**Visit note: robot vacuum and mop**

The customer moulds components for small household appliances. It wants a complete product to sell to shop brands: a floor robot that vacuums and wipes in one pass, for flats with hard floors and some low rugs. It sits in the middle of the market, so cost matters, but so do returns. Volume is 200,000 a year.

What it must do:
- Get under furniture with 105 mm clear, turn between legs 360 mm apart, and weigh at most 3 kg dry.
- Run 140 minutes on a charge in quiet mode, and recharge within 8 hours.
- Reach 6,000 Pa of suction at full power. Carry 150 ml of dust and 250 ml of water.
- Travel at 0.25 m/s with a wet cloth, ride over 4 mm rugs when dry, and keep a wet cloth off them.
- Release no water while it stands still.
- Map rooms 12 m long, in the dark too. Notice low furniture, stairs and being lifted.
- Sweep right up to the skirting board on at least one side.
- Survive a 30 N push on its front, 50 N on its top and 100 N on its highest point.
- Keep water spilt while filling away from live parts.
- Let the owner empty, fill and clear hair without tools, and change the battery with a screwdriver.

The dock exists already. It gives 19 V, 0.6 A through two sprung contacts at the robot's rear, 154 mm apart and 56.5 mm above the floor, and has a 38 kHz infrared beacon. A later dock will suck the dust out at the middle of the rear. Keep a face 50 mm wide and 24 mm high free for it, centred 34 mm up.

Their toolroom doesn't build moulds with unscrewing cores. Line workers are trained in a day, so nothing may need adjusting by feel.

## Design

**A round body and what stands on it**

Furniture sets the outline. A square front would reach into corners, but at a half width of 161 mm its corners swing at 161 × √2 = 228 mm, and it can't turn between legs 360 mm apart. So the body is round, with the drive wheels on its centre line. The widest hard edge is the bumper's lip, 322 mm across.

Mapping in the dark rules out a plain camera. A laser scanner behind the front window would see only half the room. I put a bought 15 m scanner on top, under a cover with three narrow posts. That costs 18 mm: the top plate lies at 75.8 mm and the turret ends at 94 mm.

The scanner looks over low furniture, so nine infrared range sensors behind a dark polycarbonate window cover 190° ahead. Six downward sensors watch for stairs. With only the four in the front half, reversing near a stair would rely on the map. If the map were wrong, the robot could fall on someone, so two more look down behind the axle, 36 mm on the left and 48 mm on the right. With 7 N of grip, 2.9 kg stop from 0.30 m/s in 2.9 × 0.30² / (2 × 7) = 0.019 m; whether it stops there without tipping has to be tested.

**Dust and water in one drawer**

The dock's contacts and its future suction mouth are all at the rear, so the container belongs there. A bin lifted out of the top would need a large lid in the deck and another seal between bin and rear wall. A drawer meets the dock directly.

I also consider carrying the water in the mop holder. It has about 9.7 mm of height inside, so 250 ml would need 25,800 mm², and its whole outline has about 20,400. The water therefore surrounds the dust chamber in the drawer. The chamber is roughly 96 × 64 × 32 mm, or 195 ml, and the water space holds about 320 ml. A chute runs through the water from the chamber to the rear face, closed by a rubber bung until the new dock comes.

This has two prices. The sump reaches down to 12 mm, into a hollow of the mop holder, so the holder must come off before the drawer slides out. And the charging plates sit on a removable part, so the current passes a six-pole spring connector in the bay.

A gravity drip would go on wetting the floor under a standing robot. A small diaphragm pump feeds three 1 mm outlets. At 80 ml/min each jet leaves at about 0.57 m/s. The pump runs in short bursts, and the pauses set the rate. Filled to the brim of the neck, the water stands 56 mm above the outlets, and the pump's own valves open the way it would siphon. So a sprung check valve sits in the feed line. It opens at 3 kPa, over five times that 0.55 kPa, and costs 4 mW of the pump's 0.5 W. A wall behind the filler and drains at the foot of the cover lead spills out, and every bare contact stands at least 4 mm above the deck that they drain from.

**Grip, with the tail on a wet cloth**

The tail rests on a 4 mm cloth and the nose on a caster. Fixed wheels would lose their load to those two on an uneven floor, so each wheel hangs on a sprung arm. The spring stretches from 41.5 to 68.1 mm at about 0.37 N/mm, which gives 9.7 N. On a 39 mm lever against the wheel's 65 mm that is 5.9 N at the tyre. At full drop, 27 mm down, only about 2 N is left. There the arm trips a switch that stops the drives.

I estimate 7 N on the cloth with a full tank. With a friction of 0.5 and some rolling drag, the robot needs about 5 N, or 2.5 N × 0.033 m = 0.08 N m a wheel. A 370 motor gives 4 mN m × 57.5 × 0.75 = 0.17 N m through four spur stages. At 5,000 rpm the 66 mm wheel turns at 87 rpm, which is 0.30 m/s. Torque is ample. Grip is the limit: two tyres at 6 N and a friction of 0.6 pull about 7 N.

The gears alternate between acetal and nylon, so unlike plastics meet. The steel axle runs in two bronze bushes, and a gasket closes the case against wet dust.

**Roller, air and charge**

The roller works in a frame hinged 41 mm ahead of it. Seven degrees of lift let it rise 5 mm on a rug, and a thin silicone bellows joins the moving frame to the bay. A 385 motor with 6.9:1 gearing turns it at 1,300 rpm with 50 mN m, or 2.7 N at the 18.5 mm tip radius. One side brush, on the right, passes the bumper by 10 mm. The robot must keep walls on that side.

Air passes the chamber, a mesh, a sponge and a pleated filter, then the blower, and leaves by the left grille. The 46 mm impeller at 38,000 rpm has a rim speed of 91 m/s. With a pressure coefficient of 0.6 that makes 0.6 × 1.2 × 91² = 6,000 Pa.

Quiet mode draws 19 W on average, so 140 minutes takes 44 Wh. Three 3,200 mAh cells hold 35 Wh and fail. Four hold 46 Wh and run 2.4 hours. At full power the 40 W blower alone would empty them in 69 minutes. Charging at 0.5 A takes 6.4 hours plus the final taper, and it stays within the dock's 0.6 A.

**Pushes from the front and above**

The bumper slides 3 mm and yaws on one pin. Two springs hold it forward with about 2.6 N together, and light barriers tell left from right. A hard push bottoms on ribs of the chassis, not on the sensors.

With 100 N over one turret post, its 4.5 × 2.3 mm section carries 9.7 MPa, which ABS bears well with its yield of about 40 MPa. The ear below hangs on a screw whose head begins 2.5 mm out from the turret's wall, and bends at 100 × 2.5 / (9 × 2.6² / 6) = 25 MPa, which it bears too. Two tubular props lead the load past the main board to the roof of the battery well, and a chassis post stands under the scanner. Each is drawn 0.1 mm short, so as not to strain the shell in normal use. Mouldings vary by more, so these gaps must be corrected in the moulds after the first shots.

**Making 200,000**

This volume pays for moulds for nearly every plastic part. Most structural parts are ABS. The drawer is smoked polycarbonate, which shows the water level and welds to itself. Walls are mostly 1.6 to 2.5 mm with 0.6° of draft. The grille holes run straight sideways and not radially, so one side core forms each grille. Screws form their own threads in plastic bosses, so no mould needs an unscrewing core.

The roller's core is sawn from extruded tube. Cored from one end, a 135 mm moulding would lose 1.4 mm of its 1.5 mm wall to draft. Axles are cold-headed, bushes sintered, charging plates stamped, and foam, felt and cloth die-cut. Motors, scanner, blower, pump, battery, sensors and pleated filter are bought.

Wheel modules, brush frame and side gearbox are built on the bench and screwed into the chassis from above. Blower, ducts, sensor carrier, main board and bumper follow, then the shell with scanner and button. Battery, roller, guard and side brush go in from below, and drawer and mop holder slide in last. Motor bosses, pins and fixed stops set every position, so nothing is adjusted. Leads run from sockets along the board's edges, with slack at the moving arms. The left rear stair sensor gets its lead before the exhaust duct covers it. The scanner's and button's leads are long enough to plug in with the shell lifted. The battery's lead lies coiled beside its well.

The roller's guard comes off when two latches are pinched, and two screws free the battery cover. Drive wheels and caster fork come out only with the shell off. I accept that for parts that should seldom fail.

**Check against the brief**

- Height: met, 94 mm under 105 mm. Width: met, 322 mm over the hard parts between legs 360 mm apart. The cloth's edge and the side brush's bristles reach further out as it turns, but they bend.
- Dry mass: estimated at 2.6 kg, to be tested.
- Run time: 2.4 hours by calculation, to be tested. That is only 4% over the need, on an estimated 19 W; if the draw is higher or ageing is to be covered, the pack needs larger cells. Charging: 6.4 hours plus taper, to be tested.
- Suction: 6,000 Pa at the blower by calculation, which leaves nothing over. The blower needs a larger or faster impeller, to be tested with the ducts' leaks.
- Water: about 320 ml. The change for the dust will take some of it, so the 250 ml must be measured again. Dust: not met. The chamber has 195 ml of room, but 150 ml lying level reaches above the inlet. A rising duct behind the inlet must open above that level, with the inlet's flap moved to its upper end, and the chamber must widen into the water's spare 70 ml to make room for it; both sizes have to be worked out and tested.
- Speed: 0.30 m/s by calculation. Grip with a soaked cloth on smooth tile decides whether it is reached: to be tested.
- 4 mm rugs: without the mop holder the body sinks about 1 mm at the wheels, on to the arms' upper stops, so little of the roller's 5 mm of lift is left over; to be tested. A carpet sensor and a switch that detects the holder keep the wet cloth off rugs; to be tested.
- No water at standstill: met by calculation, as the check valve holds 3 kPa against 0.55 kPa. Its tightness is to be tested.
- Mapping: met by the scanner's 15 m rating, for rooms of 12 m. Low furniture, stairs ahead and behind, and lifting: sensors fitted, to be tested.
- Skirting boards: met on the right only, as long as the robot keeps within 10 mm of the wall.
- The 30, 50 and 100 N loads: to be tested, above all on the turret's rim between two posts.
- Spilt water: to be tested.
- Emptying, filling and clearing hair from the main roller without tools, and the battery with a screwdriver: met. The side brush has to be pulled off its snap and the caster's roller prised out from below; whether fingers manage both is to be tested.
- Dock: contacts and the later suction face are in place, met with the mop holder on: the plates are 154 mm apart and flat at 56.5 mm, and the recess is 51 mm wide and starts 22 mm up. With it off, the contacts and the suction face sink by about 2.4 mm. At their middle, plates 7 mm high would be flat only 1.7 mm up, where a tab bends back, and a recess 24 mm high would have no height to spare. So both reach 3 mm higher: the plates are 10 mm high and flat to 4.7 mm up, and the recess is 27 mm high. That covers the 2.4 mm; to be tested, like docking by the beacon.
- No unscrewing cores and no adjusting: met.
- Returns: not shown. Motors, gears and seals need an endurance run.
- Cost: not costed. Parts and moulds must be priced before release, and the customer must name a target.

The model that follows has neither the dust's rising duct nor the wider chamber yet, nor the blower's larger or faster impeller. They hold up its release, because the brief isn't met without them.

design.py (build123d, millimetres) builds the pieces and their assembly, and ends with product, the parts list, where each made piece names the folder of its shop programs. Its other words: bodies: what moves as one, the first standing still; joins: how the copies of a body hold; joints: a tree, each at 0 in the pose drawn; after: joints that move first; stops: copies that meet at the end of a range; couples: gears, screws, belts and cables; followers: pushed along until they touch; rolls: how it runs on the floor; springs: their two ends; cables: drawn only; order: each copy with the way it comes from, and how far; show: about six seconds of the product at work; along: threaded on before the wire is fixed; bends: pressed aside as the other moves; limbs: a latch, tab or flap that bends as part of its piece; yearly: how many are made in a year; spec: the ratings, loads, sizes and flows of such a product; turn: leaves its place by turning; drives: what moves each axis. Part 1 of 5:

FILE: design.py
"""Robot vacuum and mop, 320 mm, with a laser turret and a bin-tank that slides out at the rear.

x is the robot's right, y is forward, z is up from the floor."""

import math

from build123d import *


# Mouldings and screws
DRAFT = 0.6
WALL = 2.0
THIN = 1.6  # gear cases and ducts
CLEAR_WALL = 2.0  # smoked polycarbonate
PLAY = 0.3  # between mouldings that move or are put together by hand
LEAD_IN = 0.3
SMALL, MEDIUM, LARGE = 2.0, 2.6, 3.0  # thread-forming screws
SCREW_LENGTH = {SMALL: 6, MEDIUM: 8, LARGE: 10}
PILOT = {SMALL: 1.6, MEDIUM: 2.05, LARGE: 2.4}
PC_PILOT = 2.25  # polycarbonate cracks round the usual pilot hole
THROUGH = {SMALL: 2.3, MEDIUM: 2.9, LARGE: 3.4}
BOSS = {SMALL: 4.4, MEDIUM: 5.6, LARGE: 6.6}
PRESSURE_ANGLE = 20
BACKLASH = 0.2  # modules, half on each wheel
PINION_GRIP = 0.05  # on the crests of the motor shafts' knurl
GRIP = 0.04  # of moulded seats on knurled pins and keyed bushes
GLUE_GAP = 0.1
PILOT_FIT = 0.1  # round the bosses that centre the motors
PINION_SHIFT = 0.3  # modules; the mating wheel takes it back
SIDES = (1, -1)  # right, left
ALONG_X = Plane.YZ  # sketch in (y, z), extrude along +x
REARWARD = Plane.XZ  # sketch in (x, z), extrude along -y


def polar(radius, angle, centre=(0, 0)):
    return centre[0] + radius * math.cos(math.radians(angle)), centre[1] + radius * math.sin(math.radians(angle))


def heading(a, b):
    return math.degrees(math.atan2(b[1] - a[1], b[0] - a[0]))


def swung(point, pivot, angle):
    return polar(math.dist(point, pivot), heading(pivot, point) + angle, pivot)


def apex(a, to_a, b, to_b):
    """The point at these distances from a and b, left of the line from a to b."""
    base = math.dist(a, b)
    return polar(to_a, heading(a, b) + math.degrees(math.acos((to_a**2 + base**2 - to_b**2) / (2 * to_a * base))), a)


def both_sides(*points):
    return [(side * x, y) for x, y in points for side in SIDES]


def lean(height):
    """What the draft takes off a face over that height."""
    return height * math.tan(math.radians(DRAFT))


def centres(module, pinion, wheel):
    return module * (pinion + wheel) / 2

# Shell, top plate, turret and button
HEIGHT = 94
SKIRT_R, SKIRT_Z = 158, 23
RIM_R, RIM_Z = 155.5, 76.5
SHELL_WALL = 2.5
DECK_UNDER, DECK_TOP = 71.3, 73.8
PLATE_R, PLATE_TOP = 147, 75.8
RIPPLE_FROM, RIPPLE_WIDTH, RIPPLE_DEPTH, RIPPLES = 98, 9, 0.6, 3
BAY_HALF, BAY_TOP = 107, 68
FLANK_END = 0.5
GRILLE_ANGLE, GRILLE_Z, GRILLE_WIDTH, GRILLE_HEIGHT = 23, 46.5, 98, 23  # the angle counts rearward from the axle
GRILLE_PITCH, GRILLE_ROW, GRILLE_COLUMNS = 5.6, 2.8, 17
GRILLE_HOLES = (1.6, 2.0, 2.2, 2.2, 2.2, 2.0, 1.6)  # row by row
SHELL_SCREWS = both_sides((120, -88), (141, -42), (52, 116))
# x and y of each rib under the deck
DECK_RIBS = [(10, 11.3, -140, -35), (40, 41.3, -132, -35), (68, 69.3, -126, -35), (96, 97.3, -108, 100), (0, 97, -90, -88.7), (0, 97, -62, -60.7)]
TOWER_TOP = 58
TURRET_PROPS, PROP_D = [(14, 98), (45, 69)], 7  # they lead a load on the turret through the main board into the battery well
LASER_PROP = (-20, 49)  # a post of the chassis under the laser
TURRET = (0, 55)
TURRET_R, TURRET_RING_R, TURRET_INNER_R = 32.3, 34, 30
TURRET_SILL, TURRET_EAVE, TURRET_FOOT = 77, 89.5, 64.8
TURRET_POSTS, TURRET_POST_WIDTH = (90, 210, 330), 4.5
TURRET_SCREW_R, TURRET_EAR, TURRET_EAR_TOP = 39, 9, TURRET_FOOT + 2.6
TURRET_SCREWS = [polar(TURRET_SCREW_R, angle, TURRET) for angle in TURRET_POSTS]
LASER_EARS, LASER_SEAT = (0, 120, 240), 64.5
LASER_SCREWS = [polar(TURRET_SCREW_R, angle, TURRET) for angle in LASER_EARS]
BUTTON, BUTTON_D, BUTTON_DISH = (0, 112), 17, 23
BUTTON_SCREW_X, BUTTON_BOARD_TOP, BUTTON_ARM_Z = 22, 64, 68.5
BUTTON_SCREWS = both_sides((BUTTON_SCREW_X, BUTTON[1]))
TACT_HEIGHT = 2.1  # a Panasonic EVQ-P2 key

# Bumper and window
BUMPER_R, BUMPER_LIP_R, BUMPER_INNER_R = 159.6, 161, 156.3
BUMPER_BOTTOM, BUMPER_TOP = SKIRT_Z + PLAY, DECK_UNDER - PLAY
BUMPER_TRAVEL = 3
BUMPER_END = FLANK_END + BUMPER_TRAVEL + PLAY
WINDOW_BOTTOM, WINDOW_TOP, WINDOW_END, WINDOW_R, WINDOW_LAP = 30, 67.5, 11, 159.2, 2.5
WINDOW_WALL = 2.0
BUMPER_CORNER = 5
# The bumper slides and yaws on one guide pin, and its springs hold it forward against a peg at each end
BUMPER_GUIDE, GUIDE_D = (0, 146), 5
BUMPER_PEGS, PEG_D, PEG_FLOAT = both_sides((141, 22)), 4, 1.6
BUMPER_YAW = round(math.degrees(BUMPER_TRAVEL / 2 / BUMPER_PEGS[0][0]), 2)  # one end is pushed home, the other stays on its peg
BUMPER_SPRING_X, BUMPER_TAB_Y, BUMPER_SEAT_Y = 16.7, 141, 123
BLADE_T, KEEPER = 2.8, 8  # a blade presses each spring, and a rib over it keeps it in its trough
FLAG, FLAG_LENGTH = (104.5, 101), 6  # vanes that enter the light barriers
SHELF_UNDER, SENSOR_BOARD_T = 44, 1.2
CARRIER_TOP = SHELF_UNDER + THIN
SHELF_TOP = CARRIER_TOP + SENSOR_BOARD_T

# Bin and tank
BIN_R, BIN_HALF, NOSE_HALF = 156.6, 106.3, 69
BIN_FRONT, BIN_SHOULDER = -32, -57
SUMP_Z, TANK_Z, SEAM_Z, BIN_DECK, BIN_TOP = 12, 18, 46, 48, 67.5
BIN_CEILING = BIN_TOP - CLEAR_WALL
SUMP_HALF, SUMP_REAR = 63, -100
BAY_FRONT, BAY_SHOULDER, BAY_NOSE, BAY_WALL = -29, -55.5, 73, 2.4
LEDGE_UNDER, LEDGE_TOP, LEDGE_X = 21, SKIRT_Z, 101.5  # the bin slides on two ledges of the chassis
DUST_HALF, DUST_REAR = 48, -98
INLET_HALF, INLET_BOTTOM, INLET_TOP = 30, 22, 35
PORT_HALF, PORT_DEPTH, PORT_SILL, PORT_TOP = 25.5, 7, 22, 49  # the recess of the emptying port; without the mop holder the tail sinks by 2.4
PORT_Y, PORT_Z = PORT_DEPTH - BIN_R + 0.1, (SEAM_Z + PORT_SILL) / 2
CHUTE_SIZE = (45, 18)  # leads from the dust chamber through the water to the port
GUIDE_LUG, GUIDE_LUG_Z = (101.5, 103.5), 37
# The pump runs in bursts of 0.2 s at 80 ml/min: one hole alone would need 2 kPa, so all three equal holes run, and share within a tenth.
DRIP_Y, DRIP_X, DRIP_D, DRIP_Z = -67, (-47, 0, 47), 1.0, 7.5
RISER, DIP_TUBE = (78, DRIP_Y), (48, -130)
MANIFOLD_Z, CHANNEL_WIDTH = 10, 3
FILTER_HALF, FILTER_FRONT, FILTER_REAR = 53, -46, -102
MESH_T, SPONGE_T, FILTER_T, PLEATS = 1, 3, 9, 20
FILTER_TOP = BIN_DECK + MESH_T + SPONGE_T + FILTER_T
FILTER_FLANGE, FILTER_FLANGE_T, FLAP_T = 3.6, 1.2, 0.1
LID_PIN, LID_PIN_LENGTH, LID_SWING = (-34.3, 55), 6, 140
GASKET_T, SQUEEZED = 2, 1.4  # the foam under the lid and under the filter
LID_HALF, LID_REAR, LID_CORNER, LID_FOOT = 68, -114, 14, BIN_DECK + SQUEEZED
OUTLET_HALF, OUTLET_BOTTOM = 36, 57
CATCH_HALF, CATCH_Y, CATCH_BRIDGE, CATCH_BEND = 10.4, -118.5, LID_FOOT + CLEAR_WALL, 5
CATCH_POCKET, CATCH_LEDGE = (11, -128.5), 62  # half width and rear end of the finger's room; the barb holds under two ledges beside it
FINGER_HALF = 8
PLUG_X, PLUG_ENDS, PLUG_WIDTH, NECK_WIDTH, NECK_TOP = -86.5, (-79.5, -104.5), 29, 22, 63.5
PLUG_SQUEEZE, FINGER_GAP = 0.9, 4
FILL_WELL = PLUG_WIDTH + 1.6
DRAINS, DRAIN_SIZE = [(-BIN_HALF, -80), (-BIN_HALF, -96), (BIN_HALF, -96)], (10, 2)  # slots at the foot of the cover
DRY_Z = BIN_DECK + 4  # all that is live stands so high, above the drains
COVER_SCREWS, COVER_SEAT = [*both_sides((52, -138)), (95, -73)], 62
RELEASE_HALF, RELEASE_FRONT, RELEASE_TRAVEL, RELEASE_SILL = 25, -139, 3, 50.5
RELEASE_SPRING, HOOK_TOP = (32, -143.5), 70.3
RELEASE_EAR = (39.5, -147.5)  # its outer rear corner; the ears bear under the cover behind the springs, and keep the release level
CONTACT_ANGLE, CONTACT_Z, CONTACT_SIZE, CONTACT_T, CONTACT_TAB = 29.5, 58, (30, 10), 0.4, 6  # the angle counts from the rear; the dock touches at 56.5, or 2.4 higher without the mop holder
CONTACT_R, CONTACT_REACH, CONTACT_RELIEF = BIN_R - 0.2, 4, 0.6
PUMP, PUMP_ANGLE, PUMP_LENGTH, PUMP_SIDE, PUMP_Z = (76, -117), 25, 24, 11, 59.9
NIPPLE_D, NIPPLE_BORE, NIPPLE_LENGTH = 3.2, 1.2, 4
HOSE_D, HOSE_BORE, HOSE_BEND = 4, 2, 6
FEED_BEND = polar(PUMP_LENGTH / 2 + 12.5, PUMP_ANGLE, PUMP)
VALVE_D, VALVE_LENGTH, VALVE_ANGLE = 7, 10, heading(FEED_BEND, RISER)
VALVE = polar(17.5, VALVE_ANGLE, FEED_BEND)  # a check valve between the feed line's two hoses keeps the tank from siphoning
LINK_X, LINK_Z, LINK_WIDTH, LINK_HEIGHT, LINK_PITCH = 85, DRY_Z, 15, 7, (4.5, 3.2)  # six spring contacts between bin and bay
RECEIVERS, RECEIVER_SIZE = both_sides((43, -141.5)), (6, 5, 7)  # they see the dock's beacon through the smoked cover

# Mop holder and cloth
HOLDER_R, HOLDER_HALF, HOLDER_FRONT = 156, 139, -56
# With the holder fitted the tail rests on the cloth, and the wheels ride on their springs: 4 N on the cloth when dry, 7 N with a full tank.
CLOTH_T, TAPE_T, TAPE_RECESS = 4, 2, 1  # the tapes lie half in the plate, and their seams draw the other half into the cloth
HOLDER_Z = CLOTH_T
HOLDER_FLOOR, HOLDER_TOP, BLOCK_TOP, BLOCK_X = HOLDER_Z + WALL, TANK_Z - PLAY, LEDGE_UNDER, 113
NOTCH_X, NOTCH_Y = (27.5, 57), -138
HOLLOW_CENTRE, HOLLOW_R = (0, 65), (167, 179)  # the slope that clears the bin's sump
HOLDER_HOLE, HOLDER_SLOT = 12, (8, 4, (0, -98))
HOLDER_DIMPLES, HOLDER_PANEL = both_sides((79, -122)), (14, 8, (0, -147))
LATCH_Y, LATCH_WIDTH, LATCH_TRAVEL, LATCH_TOP = -64, 10.6, 2.5, BLOCK_TOP - CLEAR_WALL - 0.2
TONGUE_X, TONGUE_Z, BARB = (124, 129), 16.2, 2
RAIL_X, RAIL_Y, RAIL_Z, RAIL_TOP = (108, 109.9, 112.6), (-58, -96), 16.6, 18.3
HOLDER_FLOAT = PLAY  # between its lips and the rails
MAGNET = (121, -76)
CLOTH_FRONT, CLOTH_DENT, CLOTH_R, CLOTH_CENTRE, EDGING = HOLDER_FRONT, -134, 176, 22, 2.5
TAPES = both_sides((52, -112))
TAPE_SIZE, FRONT_TAPE_LENGTH = (56, 20), 256

# An arm's own frame has its origin on the axle, x forward, y up and z outboard.
# Wheel modules
WHEEL_R, WHEEL_WIDTH, TRACK = 33, 16, 224
RIM_SEAT_R, TREAD_R, TREAD_BLOCKS = 28.5, 31, 20
ARM_X = TRACK / 2 + WHEEL_WIDTH / 2 + 1  # the arm's inboard face
ARM_PIVOT, ARM_DROP, ARM_STOP = (65, -6), 24, (-3, 15.5)
ARM_RISE = 1  # without the mop holder the body sinks so far, on to the upper stops
WHEEL_MOTOR = (46, 11)
FINGER, FINGER_D = (56, 33), 5
WHEEL_STAGES = [(0.5, 12, 28), (0.5, 14, 35), (0.5, 14, 46), (0.6, 14, 42)]  # module, pinion, wheel
WHEEL_RATIO = math.prod(wheel / pinion for _, pinion, wheel in WHEEL_STAGES)
FIRST_PIN = polar(centres(*WHEEL_STAGES[0]), 210, WHEEL_MOTOR)
THIRD_PIN = polar(centres(*WHEEL_STAGES[3]), -12)
SECOND_PIN = apex(THIRD_PIN, centres(*WHEEL_STAGES[2]), FIRST_PIN, centres(*WHEEL_STAGES[1]))
WHEEL_AXES = [WHEEL_MOTOR, FIRST_PIN, SECOND_PIN, THIRD_PIN, (0, 0)]
ARM_FLOOR, ARM_RIM, ARM_GASKET_T, STAND_OFF = 1.8, 10.5, 1.5, 4
ARM_COVER = ARM_RIM + 0.8 * ARM_GASKET_T
INNER_GEARS, OUTER_GEARS = (2.4, 5.9), (6.4, 10.8)
ARM_ROOM = [((0, 0), 14), (THIRD_PIN, 13), (WHEEL_MOTOR, 11.9)]
ARM_SCREWS = [(-17, -3), (36.2, -11.2), (21, 22)]
GEAR_PIN_D, GEAR_PIN_LENGTH, RUNNING = 2, 14, 0.15
AXLE_D, AXLE_FLATS, AXLE_TIP, AXLE_SHOULDER, AXLE_END = 5, 4.2, -12.5, -4, 14.6
JOURNAL_D, AXLE_THREAD = AXLE_D - 0.05, 5.5
KNURL_D, KNURL_SPAN = AXLE_D + 0.05, (INNER_GEARS[0] + 1, OUTER_GEARS[1] - 1)  # the gear's seat stands proud of the journals
BUSH_D, BUSH_FLAT, BUSH_LENGTH = 9, 4, 3.5
PIVOT_D, PIVOT_BORE, PIVOT_LENGTH, PIVOT_TUBE = 3, 3.2, 30, (-16.3, 6)
HOUSING_SEAT, HOUSING_SHELF, HOOD_R = 22, 56, WHEEL_R + 2
MOTOR_NOTCH = (26.5, 59.9)
HOUSING_SCREWS = [(96.5, -14), (133.5, -32.5), (110, 77)]
SPRING_X, SPRING_D, SPRING_ANCHOR, SPRING_PIN_D, SPRING_POST = 128, 6, (-8, 62), 3.6, 2.2
SWITCH_AT, SWITCH_SIZE, SWITCH_TRAVEL = (109, 34.2), (12.8, 6.5, 5.8), 2.2
# Brushed motors: can diameter and length, boss, shaft diameter and length, screw size and spacing
MOTOR_370 = (24.4, 30.8, 6.4, 2, 6.4, 3, 17)
MOTOR_385 = (27.7, 37.8, 10, 2.3, 6.8, 2.5, 16)
MOTOR_310 = (24.4, 18.5, 6.2, 2, 5.4, 2, 16)
MOTOR_THREAD = 4
ENCODER_GAP, ENCODER_T, ENCODER_DISC, ENCODER_SOCKET_R = 0.4, 1.0, (10, 2), 10
TAG_INSET, TAG_LENGTH, TAG_HOLE = 3, 2, 2.2

# Places in the brush frame are (y, z); its gear case's z is the robot's x, from the tunnel's right end.
# Floating brush frame and roller
ROLLER, ROLLER_R, TUNNEL_R = (12, 18.5), 18.5, 19.5
TUNNEL_LEFT, TUNNEL_RIGHT, FRAME_Z = -79, 66, 8
FRAME_PIVOT, FRAME_LIFT, FRAME_FALL = (53, 22), 7, 1.5
FRAME_ARMS, FRAME_SADDLES, SADDLE_SCREW, FRAME_PIN_LENGTH = (-73.5, 16.5), (-78.7, 21.7), 6, 10
CAP_EAR = 2.2
THROAT_HALF, THROAT_Y, THROAT_TOP = INLET_HALF + 5, -11, 38.5
GUARD_HOOKS, GUARD_CATCH, GUARD_FACE = (-50, 46), 17, TUNNEL_R + WALL + 1.7
FRAME_RESTS, REST_END = (-60, 58), -21
GUARD_BARB, GUARD_NOSE = 1, 40.3
# Two U-shaped latches at the guard's rear edge are pinched toward each other, with about 3 N: where their legs begin and end
PINCH_ROOT, PINCH_LEG, PINCH_Y, PINCH_Z = (38, 39.5), (43, 44.4), (-14.6, -9.8), (3, 24)
PINCH_BARB, PINCH_LUG, PINCH_ROOM = 1, 11.5, 56
BELLOWS_WALL, BELLOWS_FLANGE, INLET_GASKET_T = 0.6, 1.2, 3
FOLDS, FOLD_DEPTH = [(14.1 + 3.9 * k, 15.4 + 3.9 * k) for k in range(3)], 3.5  # the folds count rearward from the axle
CASE_X = TUNNEL_RIGHT + WALL
BRUSH_MOTOR = (47.5, 33)
BRUSH_STAGES = [(0.6, 12, 36), (0.6, 13, 34), (0.6, 34, 30)]  # the second wheel is an idler
BRUSH_RATIO = math.prod(wheel / pinion for _, pinion, wheel in BRUSH_STAGES)
IDLER = polar(centres(*BRUSH_STAGES[2]), 50, ROLLER)
BRUSH_PIN = apex(BRUSH_MOTOR, centres(*BRUSH_STAGES[0]), IDLER, centres(*BRUSH_STAGES[1]))
BRUSH_AXES = [BRUSH_MOTOR, BRUSH_PIN, IDLER, ROLLER]
BRUSH_ROOM = [(ROLLER, 10.6), (BRUSH_PIN, 12), (BRUSH_MOTOR, 11.2), (IDLER, 11.4)]
BRUSH_INNER, BRUSH_OUTER, BRUSH_RIM, SHORT_PIN_LENGTH = (2.1, 6), (6.4, 10.5), 11, 12
CASE_SCREWS, CASE_COVER_SCREWS = [(9, 43), (29, 48.4)], [(2.5, 29.5), (52, 17.5), (41, 47.6)]
SOCKET, SOCKET_HUB = 5.2, 10
CORE_D, CORE_WALL, CORE_LENGTH, SLEEVE_D = 16, 1.5, 135, 21
ROLLER_X = TUNNEL_RIGHT - 2.5 - CORE_LENGTH / 2
CHEVRON, BRISTLE_WIDTH = 4, 2.2
IDLE_CAP_D, IDLE_CAP_X, BEARING_683 = 11, (-83, -74.5), (7, 3, 3)  # the cap seats a 683 ball bearing
GUARD_Z, MOUTH = 6, (-74, 64.5, -4.8, 28.5)

# Side brush, with places counted from its axis
SIDE_BRUSH, SIDE_REACH, SIDE_ARMS = (93, 93), 78, (15, 135, 255)  # its tips pass the bumper by 10, sideways and ahead
SIDE_STAGES = [(0.4, 12, 60), (0.4, 12, 76)]
SIDE_RATIO = math.prod(wheel / pinion for _, pinion, wheel in SIDE_STAGES)
SIDE_PIN = polar(centres(*SIDE_STAGES[1]), 150)
SIDE_MOTOR = polar(centres(*SIDE_STAGES[0]), 265, SIDE_PIN)
SIDE_AXES = [SIDE_MOTOR, SIDE_PIN, (0, 0)]
SIDE_ROOM = [((0, 0), 16.1), (SIDE_PIN, 12.9), (SIDE_MOTOR, 10.6)]
SIDE_SCREWS = [(21.3, 3), (-22, 26), (-22, -21)]
SIDE_FOOT, SIDE_FLOOR, SIDE_RIM, SIDE_EAR = 9.5, 20, 29.6, 1.2
SIDE_LOWER, SIDE_UPPER = (22, 25.5), (26, 29.1)
SIDE_HUB, SIDE_SOCKET, SIDE_LEDGE, BRUSH_TOP = 9, 4.8, 24, 8.5
TUFT, TUFT_Z, TUFT_ROOT = 2.6, 3.6, (13, 26)

# Caster
CASTER, CASTER_TRAIL, CASTER_R, CASTER_WIDTH = (0, 129.5), 6.5, 9.5, 14
FORK_R, FORK_Z, FORK_TOP, CASTER_PIN_LENGTH = 17.5, 21.5, 28.2, 20
FORK_THROAT, FORK_FINGER = 1.6, 2.2  # the roller is prised out with its pin, past a springy finger in each cheek
STEM_D, STEM_HEAD, STEM_GROOVE, STEM_TOP, CLIP_T, CASTER_BOSS_TOP = 4, (7, 1.4), 3.2, 40.6, 0.6, 38  # groove for an E-clip DIN 6799 3.2

# Chassis
FLOOR_Z, FLOOR_TOP, FLAT_R, CHASSIS_R, RIM_UNDER = 10, 12.5, 135, 157.5, 20.5
BAY_WALL_TOP = 67.5
INNER_WALL_R, FLANK_WALL_TOP, RIB, RIB_TOP = (149, 151.5), 66, 1.6, 22
FLOOR_RIBS = [((-21, 85), (-100, 85)), ((-21, 70), (-101, 70)), ((-37.5, 53), (-37.5, 128)),
              ((-55, 42), (-55, 138)), ((-92, 42), (-92, 117)), ((-8, 42), (-8, 65)),
              ((-92, 47), (-101, 47)), ((-20, 122), (-81, 122)), ((52, 116), (52, 140)), ((20, 122), (81, 122)),
              ((-87, -19), (-87, -42)), ((100, -42), (141, -42))]
BULKHEAD_Y = SHELL_SCREWS[2][1]  # shuts off the room behind the left grille, into which the exhaust blows
BUFFERS, BUFFER_TOP, LEDGE_END = (6, 30, 70), 32, -108
FLOOR_OPENING = (-17, 41)  # round the brush frame, in y
PACK, PACK_AT, WELL_TOP = (70, 37, 37), (16, 85), 50.2  # four 18650 cells
ANNEX, ANNEX_TOP, PACK_COIL = (-29.5, -10, 71, 103), 34, (80.5, 21.3)  # beside the well, for the pack's lead and plug
PACK_SOCKET, PACK_SOCKET_SIZE, PACK_SOCKET_Z, PACK_PLUG_Z = (-25.2, 95), (5, 10.8), (29, 40), 25
PACK_SCREWS, HATCH_T, HATCH_SEAT = [(4, 57), (36, 113)], 1.8, 14.3
CLIFFS = [(144, 76, 180), (144, 104, 0), (147, 35, 0), (147, 145, 180)]  # radius, angle, and the turn that puts its ear in a free place
REAR_CLIFFS = [(111, -48, 180), (-90, -36, 0)]  # x, y and turn; they watch for stairs when the robot reverses
CLIFF_SIZE, CLIFF_Z, CLIFF_EAR = (15, 8, 9), 22, (11, 0, 3)
CARPET_SENSOR, CARPET_SIZE, CARPET_EAR = (-73, 107), (12, 10), (-9.5, 0, 7)
SPEAKER, SPEAKER_SIZE = (87.5, -38), (20, 4)
MOP_SENSOR_SIZE, MOP_SENSOR_EAR = (8, 8, 7), (0, 7.2, 5.5)
EAR_T, LEAD_SOCKET = 1.5, (6, 3, 2.5)  # each of these sensors has an ear for one screw, and a socket for its lead

# Blower and air duct
BLOWER, VOLUTE_R, VOLUTE_Z, EYE_D = (-55, 72), 29, (38, 52), 26
BLOWER_MOTOR_D, BLOWER_FOOT, NOZZLE = 30, 24, (-29, -3, -30)
BLOWER_EARS, BLOWER_EAR_Z, GROMMET_FLANGE = [polar(35, angle) for angle in (60, 150, 310)], 40, 1
DUCT_Z, DUCT_TOP, DUCT_MOUTH = 54, 68.4, -28.8
DUCT_SCREWS = [(47, -21.5), (-70, -21.5), (-59, 106)]
MOUTH_GASKET_T, EYE_GASKET_T, MUFFLER_T = 5, 3, 6
SLEEVE_OUTSIDE, CABLE_CLIP = 4, (BLOWER[0] - EYE_D / 2 - 3, 62, 61)
# The exhaust duct leads from the nozzle over the brush frame and through the bulkhead
NOZZLE_Y, EXHAUST_END, EXHAUST_LANE = BLOWER[1] + NOZZLE[2], BULKHEAD_Y - 2, (-99.6, -76)
EXHAUST_FLOOR, EXHAUST_SEAM, EXHAUST_RAMP = 45.6, DUCT_Z - THIN, (20, 30)
EXHAUST_SCREW, EXHAUST_EAR, EXHAUST_RIBS, MUFFLER_Y = (-94.8, 24), EXHAUST_SEAM - THIN, (-12, -38), -26

# Sensors and boards
RANGER_R, RANGER_STEP, RANGER_AIM, RANGER_SIZE = 142, 13.5, 21.25, (15, 5, 7)  # nine beams of 20 deg cover 190 deg
SHELF_R, SHELF_END, SENSOR_BOARD_R = (133.5, 151), (123, 73), 129.5
SHELF_SCREWS = [polar(147, 90 + side * gap * RANGER_STEP) for gap in (1.5, 2.5) for side in SIDES]
BARRIER, BARRIER_SIZE = (FLAG[0], FLAG[1] - 4.5), (9, 5, 9)
BUMPER_SPRING_D = 6
BUMPER_SPRING_Z, TROUGH_HALF = SHELF_TOP + THIN + BUMPER_SPRING_D / 2, BUMPER_SPRING_D / 2 + PLAY
LIP_Y = BUMPER_TAB_Y + 0.5  # two lips hold each spring compressed until the bumper is fitted
# Upright sockets on the sensor board: radius and angle
SENSOR_SOCKETS = {"trunk": (130, 90), "cliff 1": (134, 76.5), "cliff 2": (134, 103.5), "cliff 3": (136, 56), "cliff 4": (136, 124), "carpet": (139, 110)}
BOARD_Z, BOARD_T = 54, 1.6
BOARD_OUTLINE = [(-13, 42), (78, 42), (88, 56), (88, 108), (42, 108), (33, 117), (-13, 117)]
BOARD_SCREWS, WELL_TIES = [(-8, 47), (59.5, 67.3), (22, 112)], [(51, 70), (22, 103)]
# Sockets along the main board's edges: the mouth's x and y, and the way it faces
SOCKETS = {
    "battery": (-13, 97, 180), "left wheel": (-13, 78, 180), "blower": (-13, 60.5, 180),
    "laser": (15, 42, 270), "brush motor": (29.5, 42, 270), "bin": (47.5, 42, 270), "speaker": (61, 42, 270), "mop": (71, 42, 270),
    "right wheel": (88, 66, 0), "side motor": (88, 79.5, 0), "button": (12, 117, 90), "sensors": (-2.5, 117, 90),
}
BUTTON_BOARD_SIZE = (52, 14)
LASER_R, LASER_HEAD_R, LASER_HEAD_Z, LASER_MOTOR = 29, 27.5, (73.4, 90.6), polar(33, 290)

# Coil springs: wire, outside diameter, active coils, free length, fitted length
SPRING_ENDS = [(SPRING_ANCHOR[0] - SPRING_POST, SPRING_ANCHOR[1]), (FINGER[0] + SPRING_PIN_D / 2, WHEEL_R + FINGER[1])]  # the hooks bear on the far faces
WHEEL_SPRING = (0.7, SPRING_D, 45, 41.5, round(math.dist(*SPRING_ENDS), 1))  # 6 N at the tyre
BUMPER_SPRING = (0.4, BUMPER_SPRING_D, 9, 26, BUMPER_TAB_Y - BUMPER_SEAT_Y)
RELEASE_COIL = (0.45, 5, 11, 25, BIN_CEILING + 0.8 - BIN_DECK)
LATCH_SPRING_X = (BLOCK_X + CLEAR_WALL + 0.4, HOLDER_HALF + 0.9)
LATCH_SPRING = (0.5, 7, 9, 34, round(LATCH_SPRING_X[1] - LATCH_SPRING_X[0], 1))
LATCH_SPRING_Z = HOLDER_FLOOR + LATCH_SPRING[1] / 2
WHEEL_MOTOR_TURN, BRUSH_MOTOR_TURN, SIDE_MOTOR_TURN = (heading(*axes[:2]) + 90 for axes in (WHEEL_AXES, BRUSH_AXES, SIDE_AXES))
BIN_OUT, HOLDER_OUT = 200, 275


# ---------------------------------------------------------------- sketches and features


def outline(*corners):
    """A sketch through corners (x, y); a corner (x, y, r) is rounded."""
    with BuildSketch() as sketch:
        Polygon(*[corner[:2] for corner in corners], align=None)
        for x, y, radius in [corner for corner in corners if len(corner) == 3]:
            fillet(sketch.vertices().sort_by_distance((x, y, 0))[0], radius)
    return sketch.sketch


def symmetric(*right):
    """An outline from its right half."""
    return outline(*right, *[(-x, *rest) for x, *rest in reversed(right)])


def rect(x0, x1, y0, y1, radius=0):
    with BuildSketch() as sketch:
        with Locations(((x0 + x1) / 2, (y0 + y1) / 2)):
            if radius:
                RectangleRounded(abs(x1 - x0), abs(y1 - y0), radius)
            else:
                Rectangle(abs(x1 - x0), abs(y1 - y0))
    return sketch.sketch


def oblong(width, depth, at=(0, 0), radius=0):
    return rect(at[0] - width / 2, at[0] + width / 2, at[1] - depth / 2, at[1] + depth / 2, radius)


def disc(diameter, *places):
    with BuildSketch() as sketch:
        with Locations(*(places or [(0, 0)])):
            Circle(diameter / 2)
    return sketch.sketch


def hexagon(across_flats):
    with BuildSketch() as sketch:
        RegularPolygon(across_flats / 2, 6, major_radius=False)
    return sketch.sketch


def belt(*circles):
    """The outline of a band round circles (centre, radius), listed anticlockwise."""
    pairs = list(zip(circles, circles[1:] + circles[:1]))
    ways = [heading(a, b) - math.degrees(math.acos((ra - rb) / math.dist(a, b))) for (a, ra), (b, rb) in pairs]
    with BuildSketch() as sketch:
        with BuildLine():
            for ((a, ra), (b, rb)), before, way in zip(pairs, ways[-1:] + ways, ways):
                ThreePointArc(polar(ra, before, a), polar(ra, before + (way - before) % 360 / 2, a), polar(ra, way, a))
                Line(polar(ra, way, a), polar(rb, way, b))
        make_face()
    return sketch.sketch


def slot(a, b, width):
    return belt((a, width / 2), (b, width / 2))


def grown(sketch, amount):
    with BuildSketch() as larger:
        add(sketch)
        offset(amount=amount, kind=Kind.INTERSECTION)
    return larger.sketch


def mirrored(sketch):
    """The sketch with its mirror image across the robot's middle."""
    with BuildSketch() as pair:
        add(sketch)
        mirror(about=Plane.YZ)
    return pair.sketch


def teeth(module, count, shift=0.0):
    """An involute spur gear with a tooth on +x; each flank is one arc."""
    pitch, slope = module * count / 2, math.radians(PRESSURE_ANGLE)
    base, tip, root = pitch * math.cos(slope), pitch + module * (1 + shift), pitch - module * (1.25 - shift)
    half = (math.pi / 2 + 2 * shift * math.tan(slope) - BACKLASH / 2) / count + math.tan(slope) - slope
    start = max(base, root)
    flank = [(r, math.degrees(half - math.tan(math.acos(base / r)) + math.acos(base / r))) for r in (start, (start + tip) / 2, tip)]
    edges = []
    for k in range(count):
        turn = 360 * k / count
        rising, falling = [polar(r, turn - a) for r, a in flank], [polar(r, turn + a) for r, a in reversed(flank)]
        gap = [(start, turn + flank[0][1]), (start, turn + 360 / count - flank[0][1])]
        if start - root > 0.05:
            gap[1:1] = [(root, angle) for _, angle in gap]
        edges += [Edge.make_three_point_arc(*rising), Edge.make_line(rising[-1], falling[0]), Edge.make_three_point_arc(*falling)]
        edges += [Edge.make_line(polar(*a), polar(*b)) for a, b in zip(gap, gap[1:])]
    return Face(Wire(edges))


def prism(sketch, start, end, draft=DRAFT, plane=Plane.XY):
    """The sketch extruded from start to end along the plane's normal; it narrows toward end by the draft."""
    solids = []
    for face in sketch.faces():
        solid = Solid.extrude(face.moved(Pos(0, 0, start)), (0, 0, end - start))
        if draft:
            sides = [side for side in solid.faces() if abs(side.normal_at().Z) < 1e-6]
            solid = solid.draft(sides, Plane((0, 0, start), z_dir=(0, 0, end - start)), draft)
        solids.append(solid.moved(plane.location))
    return Part(solids)


def pad(sketch, start, end, draft=DRAFT, plane=Plane.XY):
    add(prism(sketch, start, end, draft, plane))


def pocket(sketch, start, end, draft=DRAFT, plane=Plane.XY):
    add(prism(sketch, start, end, draft, plane), mode=Mode.SUBTRACT)


def turned(*corners):
    """A profile (radius, z) revolved about z. Its seam lies forward."""
    return Solid.revolve(outline(*corners).face().moved(Plane.YZ.location), 360, Axis.Z)


def bore(diameter, mouth, end, *places, drafted=False):
    """Round holes from mouth to end, each with a lead-in chamfer. Short seats go without draft."""
    r, step = diameter / 2, math.copysign(LEAD_IN, end - mouth)
    pin = turned((0, mouth), (r + LEAD_IN, mouth), (r, mouth + step), (r - drafted * lean(abs(end - mouth)), end), (0, end))
    add([pin.moved(Pos(*place)) for place in places or [(0, 0)]], mode=Mode.SUBTRACT)


def pilot_holes(size, mouth, end, *places):
    bore(PILOT[size], mouth, end, *places, drafted=True)


def screw_bosses(size, root, top, *places, depth=None):
    """Bosses from root to top with pilot holes for thread-forming screws."""
    pad(disc(BOSS[size] + 2 * lean(abs(top - root)), *places), root, top)
    pilot_holes(size, top, top - math.copysign(depth or SCREW_LENGTH[size] - 0.5, top - root), *places)


def screw_holes(size, start, end, *places):
    pocket(disc(THROUGH[size], *places), start, end, 0)


# ---------------------------------------------------------------- shell, top and bumper


def shell_form():
    return turned((0, SKIRT_Z), (SKIRT_R, SKIRT_Z), (RIM_R, RIM_Z, 2.5), (PLATE_R + 2.2, RIM_Z, 1),
                  (PLATE_R + PLAY, PLATE_TOP - 0.3), (PLATE_R + PLAY, DECK_TOP), (0, DECK_TOP))


def shell_room():
    return turned((0, SKIRT_Z), (SKIRT_R - SHELL_WALL, SKIRT_Z), (RIM_R - SHELL_WALL, DECK_TOP),
                  (PLATE_R + 3, DECK_TOP), (PLATE_R + 2.3, DECK_UNDER), (0, DECK_UNDER))


def grille_y(along):
    """Where a place on the grille lies, that far along the flank from its middle."""
    return -SKIRT_R * math.sin(math.radians(GRILLE_ANGLE) + along / SKIRT_R)


def grille_holes():
    # the holes run along x, the way of the mould's side cores, not radially
    with BuildSketch() as sketch:
        for row, diameter in enumerate(GRILLE_HOLES):
            count, z = GRILLE_COLUMNS - row % 2, GRILLE_Z + (row - len(GRILLE_HOLES) // 2) * GRILLE_ROW
            with Locations([(grille_y((k - (count - 1) / 2) * GRILLE_PITCH), z) for k in range(count)]):
                Circle(diameter / 2)
    return sketch.sketch


def make_shell():
    with BuildPart() as shell:
        add(shell_form())
        add(shell_room(), mode=Mode.SUBTRACT)
        # the front is open for the bumper, the rear for the bin
        opening = outline((FLANK_END - lean(DECK_UNDER - SKIRT_Z), SKIRT_Z), (170, SKIRT_Z), (170, DECK_UNDER), (FLANK_END, DECK_UNDER, BUMPER_CORNER))
        pocket(opening, -170, 170, 0, ALONG_X)
        half = BAY_HALF + lean(BAY_TOP - SKIRT_Z)
        pocket(symmetric((half, SKIRT_Z), (BAY_HALF, BAY_TOP, 3)), 80, 170, 0, REARWARD)
        # tongues close the gap behind the bumper's ends
        tongue = outline((151.5, -6), (SKIRT_R - 0.6, -6), (SKIRT_R - 0.6, -0.3), (154.1, -0.3), (153.9, 8), (151.3, 8))
        add(prism(mirrored(tongue), RIM_Z - WALL, SKIRT_Z + PLAY) & shell_form())
        pocket(disc(2 * (TURRET_RING_R + PLAY), TURRET) + disc(BUTTON_D + 2 * PLAY, BUTTON), DECK_UNDER, DECK_TOP, 0)
        # bosses, pegs and ribs under the deck
        plenum = [(-BAY_HALF - 1.5, -104), (-BAY_HALF - 1.5, BAY_SHOULDER + 1.2), (-BAY_NOSE - 1.2, BAY_SHOULDER + 1.2), (-BAY_NOSE - 1.2, BULKHEAD_Y), SHELL_SCREWS[3]]
        seal = [rect(min(x0, x1) - 0.65, max(x0, x1) + 0.65, min(y0, y1) - 0.65, max(y0, y1) + 0.65) for (x0, y0), (x1, y1) in zip(plenum, plenum[1:])]
        pad(mirrored(Sketch() + [rect(*rib) for rib in DECK_RIBS]) + seal, DECK_UNDER, BAY_TOP)
        pad(disc(PROP_D, *TURRET_PROPS) - disc(PROP_D - 2 * THIN, *TURRET_PROPS), DECK_UNDER, WELL_TOP + WALL + 0.1)
        pad(oblong(LINK_WIDTH - 0.6, THIN, (LINK_X, BAY_SHOULDER + BAY_WALL / 2)), DECK_UNDER, LINK_Z + LINK_HEIGHT)  # holds the spring connector down
        pad(mirrored(oblong(8, THIN, SWITCH_AT)), DECK_UNDER, HOUSING_SHELF + SWITCH_SIZE[2] + 0.05)  # keep the drop switches on their pegs
        screw_bosses(LARGE, DECK_TOP, TOWER_TOP, *SHELL_SCREWS, depth=12)
        screw_bosses(MEDIUM, DECK_UNDER, TURRET_EAR_TOP, *TURRET_SCREWS, depth=DECK_TOP - TURRET_EAR_TOP)
        screw_bosses(MEDIUM, DECK_UNDER, LASER_SEAT, *LASER_SCREWS)
        screw_bosses(MEDIUM, DECK_UNDER, BUTTON_BOARD_TOP, *BUTTON_SCREWS)
        for diameter, place in [(GUIDE_D, BUMPER_GUIDE), *[(PEG_D, peg) for peg in BUMPER_PEGS]]:
            r, foot = diameter / 2, BUMPER_TOP - WALL
            add(turned((0, DECK_UNDER), (r, DECK_UNDER), (r, foot), (r - 1, foot - 1.5), (0, foot - 1.5)).moved(Pos(*place)))
        # grilles in shallow panels
        under_panel = turned((0, SKIRT_Z), (SKIRT_R - 0.4, SKIRT_Z), (RIM_R - 0.4, RIM_Z), (0, RIM_Z))
        panel = rect(grille_y(GRILLE_WIDTH / 2), grille_y(-GRILLE_WIDTH / 2), GRILLE_Z - GRILLE_HEIGHT / 2, GRILLE_Z + GRILLE_HEIGHT / 2, 3)
        add(prism(panel, -170, 170, 0, ALONG_X) - under_panel, mode=Mode.SUBTRACT)
        add([prism(grille_holes(), side * 110, side * 170, 0, ALONG_X) for side in SIDES], mode=Mode.SUBTRACT)
    return shell.part


def make_top_plate():
    with BuildPart() as plate:
        with BuildSketch(Plane.XZ):
            add(outline((0, DECK_TOP), (PLATE_R, DECK_TOP), (PLATE_R, PLATE_TOP, 0.5), (0, PLATE_TOP)))
            radius = (RIPPLE_WIDTH - 0.6) ** 2 / (8 * RIPPLE_DEPTH) + RIPPLE_DEPTH / 2
            with Locations([(RIPPLE_FROM + (k + 0.5) * RIPPLE_WIDTH, PLATE_TOP - RIPPLE_DEPTH + radius) for k in range(RIPPLES)]):
                Circle(radius, mode=Mode.SUBTRACT)
        revolve(axis=Axis.Z)
        pocket(disc(2 * (TURRET_RING_R + PLAY), TURRET), DECK_TOP, PLATE_TOP, 0)
        # the button lies in a shallow dish
        hole = BUTTON_D / 2 + PLAY
        with Locations(BUTTON):
            add(turned((0, DECK_TOP), (hole, DECK_TOP), (hole, PLATE_TOP - 0.75), (BUTTON_DISH / 2 - 1, PLATE_TOP - 0.7),
                       (BUTTON_DISH / 2, PLATE_TOP + 0.1), (0, PLATE_TOP + 0.1)), mode=Mode.SUBTRACT)
    return plate.part


def turret_room():
    sleeve = TURRET_RING_R - WALL
    return turned((0, TURRET_FOOT), (sleeve, TURRET_FOOT), (sleeve - 0.2, TURRET_SILL - WALL), (TURRET_INNER_R + 0.2, TURRET_SILL - WALL),
                  (TURRET_INNER_R - 0.1, HEIGHT - WALL), (0, HEIGHT - WALL))


def make_turret_cover():
    with BuildPart() as cover:
        add(turned((0, TURRET_FOOT), (TURRET_RING_R, TURRET_FOOT), (TURRET_RING_R - 0.2, TURRET_SILL - 0.4, 0.8),
                   (TURRET_R + 0.2, TURRET_SILL - 0.2), (TURRET_R - 0.1, HEIGHT, 1.8), (0, HEIGHT)))
        add(turret_room(), mode=Mode.SUBTRACT)
        add(turned((28, HEIGHT), (28.2, HEIGHT - 0.5), (29, HEIGHT - 0.5), (29.2, HEIGHT)), mode=Mode.SUBTRACT)
        # three windows between the posts
        windows = turned((29, TURRET_SILL + 0.3), (TURRET_RING_R, TURRET_SILL - 0.2), (TURRET_RING_R, TURRET_EAVE + 0.2), (29, TURRET_EAVE - 0.3))
        posts = [prism(slot((0, 0), polar(TURRET_SCREW_R, angle), TURRET_POST_WIDTH), TURRET_FOOT, HEIGHT, 0) for angle in TURRET_POSTS]
        add(windows - posts, mode=Mode.SUBTRACT)
        # ears
        for angle in TURRET_POSTS:
            pad(slot(polar(TURRET_R, angle), polar(TURRET_SCREW_R, angle), TURRET_EAR) - disc(2 * TURRET_RING_R - WALL), TURRET_FOOT, TURRET_EAR_TOP, 0)
            screw_holes(MEDIUM, TURRET_FOOT, TURRET_EAR_TOP, polar(TURRET_SCREW_R, angle))
    return cover.part


def make_button():
    """A translucent key on a springy arm; its sleeve is trapped on a boss by the button board."""
    anchor, top = (BUTTON_SCREW_X, 0), PLATE_TOP - 0.3
    with BuildPart() as button:
        add(turned((0, top), (BUTTON_D / 2 - 0.1, top, 0.6), (BUTTON_D / 2, BUTTON_ARM_Z), (BUTTON_D / 2 - 1.4, BUTTON_ARM_Z),
                   (BUTTON_D / 2 - 1.5, top - 1.4), (0, top - 1.4)))
        pocket(disc(BUTTON_D - 4) - disc(BUTTON_D - 5.2), top, top - 0.2, 0)
        pad(disc(2.6), top - 1.4, BUTTON_BOARD_TOP + TACT_HEIGHT + 0.15)
        pad(rect(BUTTON_D / 2 - 1, BUTTON_SCREW_X, -2.5, 2.5), BUTTON_ARM_Z, BUTTON_ARM_Z + 1, 0)
        pad(disc(9, anchor), BUTTON_ARM_Z, DECK_UNDER)
        pad(disc(9, anchor), BUTTON_ARM_Z, BUTTON_BOARD_TOP)
        pocket(disc(BOSS[MEDIUM] + 0.4, anchor), DECK_UNDER, BUTTON_BOARD_TOP)
    return button.part


def window_cone(inset, bottom, top):
    """A solid round the robot's axis whose face lies that far inside the window's."""
    return turned((0, bottom), (WINDOW_R - inset - lean(bottom - WINDOW_BOTTOM), bottom), (WINDOW_R - inset - lean(top - WINDOW_BOTTOM), top), (0, top))


def bumper_room():
    flange = BUMPER_TOP - WALL
    return turned((0, BUMPER_BOTTOM), (BUMPER_INNER_R, BUMPER_BOTTOM), (BUMPER_INNER_R - lean(flange - BUMPER_BOTTOM), flange), (0, flange))


def make_bumper():
    flange, tab_end = BUMPER_TOP - WALL, SHELF_TOP + PLAY
    with BuildPart() as bumper:
        add(turned((152, BUMPER_BOTTOM), (BUMPER_LIP_R - 0.6, BUMPER_BOTTOM), (BUMPER_LIP_R, BUMPER_BOTTOM + 0.6), (BUMPER_LIP_R - 0.1, 27.5, 1),
                   (BUMPER_R + 0.1, 29), (BUMPER_R - 0.4, BUMPER_TOP, 1.2), (152, BUMPER_TOP)))
        add(bumper_room(), mode=Mode.SUBTRACT)
        keep = outline((BUMPER_END, BUMPER_BOTTOM), (170, BUMPER_BOTTOM), (170, BUMPER_TOP + 0.1), (BUMPER_END + lean(BUMPER_TOP - BUMPER_BOTTOM), BUMPER_TOP + 0.1, BUMPER_CORNER))
        add(prism(keep, -170, 170, 0, ALONG_X), mode=Mode.INTERSECT)
        pocket(mirrored(rect(150, BUMPER_INNER_R - 0.5, 0, 12)), flange, BUMPER_TOP, 0)
        # the window's opening, and the rebate that it is bonded into
        pocket(rect(-170, 170, WINDOW_END + WINDOW_LAP, 170), WINDOW_BOTTOM + WINDOW_LAP, WINDOW_TOP - WINDOW_LAP, 0)
        add(prism(rect(-170, 170, WINDOW_END - 0.2, 170), WINDOW_BOTTOM - 0.2, WINDOW_TOP + 0.2, 0) - window_cone(WINDOW_WALL, SKIRT_Z, RIM_Z),
            mode=Mode.SUBTRACT)
        # lugs with a slot for the guide pin and wide windows for the pegs; spring blades and vanes
        (peg_x, peg_y), (_, guide_y), x = BUMPER_PEGS[0], BUMPER_GUIDE, BUMPER_SPRING_X
        lugs = rect(-x - 8, x + 8, BUMPER_TAB_Y - KEEPER - 1, 160, 3) + rect(peg_x - 7, 160, peg_y - 6, peg_y + 9, 3) + rect(FLAG[0] - 4, FLAG[0] + 4, FLAG[1] - 5, 160, 2)
        pad(mirrored(lugs & disc(2 * 154)), flange, BUMPER_TOP, 0)
        window = rect(peg_x - PEG_D / 2 - PEG_FLOAT, peg_x + PEG_D / 2 + PEG_FLOAT, peg_y - PEG_D / 2, peg_y + PEG_D / 2 + BUMPER_TRAVEL, 1)
        pocket(mirrored(window) + slot((0, guide_y - PLAY), (0, guide_y + BUMPER_TRAVEL + PLAY), GUIDE_D + PLAY), flange, BUMPER_TOP, 0)
        face = BUMPER_TAB_Y - lean(flange - BUMPER_SPRING_Z)
        pad(mirrored(rect(x - BLADE_T / 2, x + BLADE_T / 2, face, face + 7)), flange, tab_end)
        pocket(outline((face - 1, tab_end + 2.2), (face + 1.4, tab_end - 0.2), (face - 1, tab_end - 0.2)), -30, 30, 0, ALONG_X)
        pad(mirrored(rect(x - 0.9, x + 0.9, face - KEEPER, face + 1)), flange, BUMPER_SPRING_Z + BUMPER_SPRING_D / 2 + 0.6)
        pad(mirrored(oblong(1.7, FLAG_LENGTH, FLAG)), flange, SHELF_TOP + 4)
    return bumper.part


def make_window():
    with BuildPart() as window:
        add(window_cone(0, WINDOW_BOTTOM, WINDOW_TOP))
        add(window_cone(WINDOW_WALL, WINDOW_BOTTOM, WINDOW_TOP), mode=Mode.SUBTRACT)
        pocket(rect(-170, 170, -170, WINDOW_END), WINDOW_BOTTOM, WINDOW_TOP, -DRAFT)
    return window.part

# ---------------------------------------------------------------- bin and tank


def bin_outline(inset=0.0):
    half, nose, front, shoulder = BIN_HALF - inset, NOSE_HALF - inset, BIN_FRONT - inset, BIN_SHOULDER - inset
    return symmetric((half, -170), (half, shoulder, 12 - inset), (nose, shoulder), (nose, front, 4.5 - inset)) & disc(2 * (BIN_R - inset))


def lid_outline(inset=0.0):
    return symmetric((LID_HALF - inset, LID_REAR + inset, LID_CORNER - inset), (LID_HALF - inset, BIN_FRONT - inset, max(2.4 - inset, 0.4)))


def port_outline(more=0.0):
    return rect(-PORT_HALF - more, PORT_HALF + more, -170, -BIN_R + PORT_DEPTH + more)


def sump_outline(inset=0.0):
    return symmetric((SUMP_HALF - inset, SUMP_REAR + inset, 14 - inset), (SUMP_HALF - inset, BIN_FRONT - inset, 4.5 - inset))


def plug_outline(width):
    return slot((PLUG_X, PLUG_ENDS[0]), (PLUG_X, PLUG_ENDS[1]), width)


def channel_outline(width):
    return slot((DRIP_X[0], DRIP_Y), RISER, width)


def chute_outline(more=0.0):
    return oblong(CHUTE_SIZE[0] + 2 * more, CHUTE_SIZE[1] + 2 * more, radius=4 + more)


def chute_form(more=0.0, past=0.0):
    """Its mouth lies on z = 0. It tapers toward the dust chamber, and so seats in both walls."""
    return prism(chute_outline(more + lean(past)), past, PORT_Y - DUST_REAR - 0.4 - past)


def make_tank():
    """The bin's lower half: the dust chamber, with the water tank round it."""
    floor = TANK_Z + WALL
    with BuildPart() as tank:
        pad(bin_outline(), SEAM_Z, TANK_Z)
        pad(sump_outline(), SEAM_Z, SUMP_Z)
        pocket(mirrored(rect(LEDGE_X - 0.5, 120, -170, 0)), TANK_Z, LEDGE_TOP + 0.1)
        pocket(port_outline(), SEAM_Z, PORT_SILL)
        inside = bin_outline(WALL) - port_outline(WALL)
        pocket(inside, SEAM_Z, LEDGE_TOP + WALL)
        pocket(inside & rect(-LEDGE_X + 2.3, LEDGE_X - 2.3, -170, 0), SEAM_Z, floor)
        pocket(sump_outline(WALL), SEAM_Z, SUMP_Z + WALL)
        # the dust chamber's wall
        outer = symmetric((DUST_HALF + WALL, DUST_REAR - WALL + 0.4, 7), (DUST_HALF + WALL, BIN_FRONT - 1.4))
        pad(outer - symmetric((DUST_HALF, DUST_REAR + 0.4, 5), (DUST_HALF, 0)), SUMP_Z + 1, SEAM_Z)
        pocket(inlet_outline(), -BIN_FRONT - 1, -BIN_FRONT + 4, 0, REARWARD)
        add(facing_rear(PORT_Y, PORT_Z) * chute_form(GLUE_GAP, 2), mode=Mode.SUBTRACT)
        pad(rect(*GUIDE_LUG, BIN_SHOULDER - 7, BIN_SHOULDER) - bin_outline(1), SEAM_Z, GUIDE_LUG_Z)
        # a riser leads the pump's water down to a channel under the sump
        add(prism(channel_outline(CHANNEL_WIDTH + 3.6), TANK_Z, MANIFOLD_Z) - prism(sump_outline(1), floor, SUMP_Z + 1, 0))
        add(prism(channel_outline(CHANNEL_WIDTH), MANIFOLD_Z, TANK_Z) - prism(sump_outline(), SEAM_Z, SUMP_Z), mode=Mode.SUBTRACT)
        pad(disc(6.8, RISER), floor, SEAM_Z)
        pocket(disc(3.2, RISER), SEAM_Z, TANK_Z)
    return tank.part


def make_manifold_plate():
    with BuildPart() as plate:
        pad(channel_outline(CHANNEL_WIDTH + 3.6), MANIFOLD_Z, MANIFOLD_Z - 1.5, 0)
        pad(slot((DRIP_X[0] + 6, DRIP_Y), (-6, DRIP_Y), CHANNEL_WIDTH - 0.2) + slot((SUMP_HALF + 3, DRIP_Y), RISER, CHANNEL_WIDTH - 0.2),
            MANIFOLD_Z, MANIFOLD_Z + 0.5, 0)
        # each hole ends in a nipple, from which the drops fall without creeping along the plate
        holes = [(x, DRIP_Y) for x in DRIP_X]
        pad(disc(DRIP_D + 2.4, *holes), MANIFOLD_Z - 1.5, DRIP_Z, 20)
        pocket(disc(DRIP_D, *holes), MANIFOLD_Z, DRIP_Z, 0)
    return plate.part


def make_chute():
    """Water passes over it and under it."""
    with BuildPart() as chute:
        add(chute_form())
        add(chute_form(-THIN), mode=Mode.SUBTRACT)
    return chute.part


def pump_place():
    return Location((*PUMP, 0), PUMP_ANGLE)


def make_tank_top():
    with BuildPart() as top:
        pad(bin_outline(), SEAM_Z, BIN_DECK, 0)
        # a lip locates it on the tank for welding
        pad(bin_outline(WALL + 0.15) - bin_outline(WALL + 1.5) - rect(-DUST_HALF - 4, DUST_HALF + 4, -60, 0) - port_outline(WALL + 2), SEAM_Z, SEAM_Z - 1.5, 0)
        # the filter's well
        well = rect(-FILTER_HALF, FILTER_HALF, FILTER_REAR, FILTER_FRONT)
        pad(grown(well, CLEAR_WALL) - grown(well, 0.1), BIN_DECK, FILTER_TOP - FILTER_FLANGE_T - SQUEEZED)
        pocket(rect(-DUST_HALF + 0.5, DUST_HALF - 0.5, DUST_REAR + 1, FILTER_FRONT - 4, 5), BIN_DECK, SEAM_Z, 0)
        # filler neck
        pad(plug_outline(NECK_WIDTH + 4), BIN_DECK, NECK_TOP)
        pocket(plug_outline(NECK_WIDTH), NECK_TOP, SEAM_Z)
        # the lid's hinge lugs
        pad(mirrored(rect(LID_HALF + PLAY, LID_HALF + 3.3, LID_PIN[0] - 6, LID_PIN[0] + 3)), SEAM_Z, LID_PIN[1] + 3)
        pad(mirrored(rect(NOSE_HALF - 5, LID_HALF + 1, LID_PIN[0] - 6, BIN_FRONT)), SEAM_Z, BIN_DECK, 0)
        pocket(disc(GEAR_PIN_D - GRIP, LID_PIN), -80, 80, 0, ALONG_X)
        # the cover holds the pump in its cradle; dip tube and hose nipples
        with Locations(pump_place()):
            pad(oblong(PUMP_LENGTH + 3.2, PUMP_SIDE + 3.2, radius=3), BIN_DECK, PUMP_Z - 3)
            pocket(oblong(PUMP_LENGTH + 0.2, PUMP_SIDE + 0.2), PUMP_Z - 3, PUMP_Z - PUMP_SIDE / 2, 0)
            pocket(oblong(PUMP_LENGTH - 1.4, PUMP_SIDE - 1.4), PUMP_Z - 3, BIN_DECK)
        pad(disc(6.4, DIP_TUBE), SEAM_Z, TANK_Z + WALL + 1.5)
        pocket(disc(3, DIP_TUBE), TANK_Z + WALL + 1.5, SEAM_Z)
        pad(disc(NIPPLE_D, DIP_TUBE, RISER), BIN_DECK, BIN_DECK + NIPPLE_LENGTH)
        pocket(disc(NIPPLE_BORE, DIP_TUBE, RISER), SEAM_Z, BIN_DECK + NIPPLE_LENGTH, 0)
        pad(disc(BOSS[MEDIUM] + 0.4, *COVER_SCREWS), BIN_DECK, COVER_SEAT)
        bore(PC_PILOT, COVER_SEAT, BIN_DECK, *COVER_SCREWS, drafted=True)
        # spring pegs and a sill for the release
        pad(disc(3.6, *both_sides(RELEASE_SPRING)), BIN_DECK, BIN_DECK + 5)
        # the sill also roofs the port's recess, which reaches up through the deck
        pad(port_outline(WALL) & (release_scoop() + disc(2 * (BIN_R - CLEAR_WALL - PLAY))), BIN_DECK, RELEASE_SILL, 0)
        pocket(port_outline(), SEAM_Z, PORT_TOP)
        # a plinth with a back rest for the contact block, and cradles for the dock receivers
        pad(rect(LINK_X - LINK_WIDTH / 2 + PLAY, LINK_X + LINK_WIDTH / 2 - PLAY, BIN_SHOULDER - 0.2, BIN_SHOULDER - CLEAR_WALL), BIN_DECK, LINK_Z)
        pad(oblong(LINK_WIDTH - 2, 1.4, (LINK_X, BIN_SHOULDER - 4.7)), BIN_DECK, LINK_Z + 2.5)
        width, depth, _ = RECEIVER_SIZE
        for place in RECEIVERS:
            pad(oblong(width + 3, depth + 3, place, 1), BIN_DECK, DRY_Z + 2.5)
            pocket(oblong(width + 0.2, depth + 0.2, place), DRY_Z + 2.5, DRY_Z, 0)
            pocket(oblong(width - 1.2, depth - 1.2, place), DRY_Z, BIN_DECK)
    return top.part


def hook_outline(more=0.0):
    x, y = RELEASE_SPRING
    return mirrored(rect(RELEASE_HALF - 1, x + 5.5 + more, -170, y + 5.5 + more) & disc(2 * (RIM_R - SHELL_WALL + more)))


def contact_plane(side):
    """A charging plate's seat: its normal points out of the bin."""
    x, y = polar(1, side * CONTACT_ANGLE - 90)
    return Plane((x * CONTACT_R, y * CONTACT_R, CONTACT_Z), x_dir=(-y, x, 0), z_dir=(x, y, 0))


def cover_outline(inset=0.0):
    return bin_outline(inset) - grown(lid_outline(), 0.4 + inset) - rect(-80, 80, BIN_SHOULDER - inset, 0)


def catch_pocket():
    half, rear = CATCH_POCKET
    return prism(rect(-half, half, rear, LID_REAR + 1), BIN_TOP, CATCH_LEDGE + CLEAR_WALL)


def drain_slots():
    length, height = DRAIN_SIZE
    return [prism(oblong(2 * CLEAR_WALL + 2, length, place), BIN_DECK, BIN_DECK + height) for place in DRAINS]
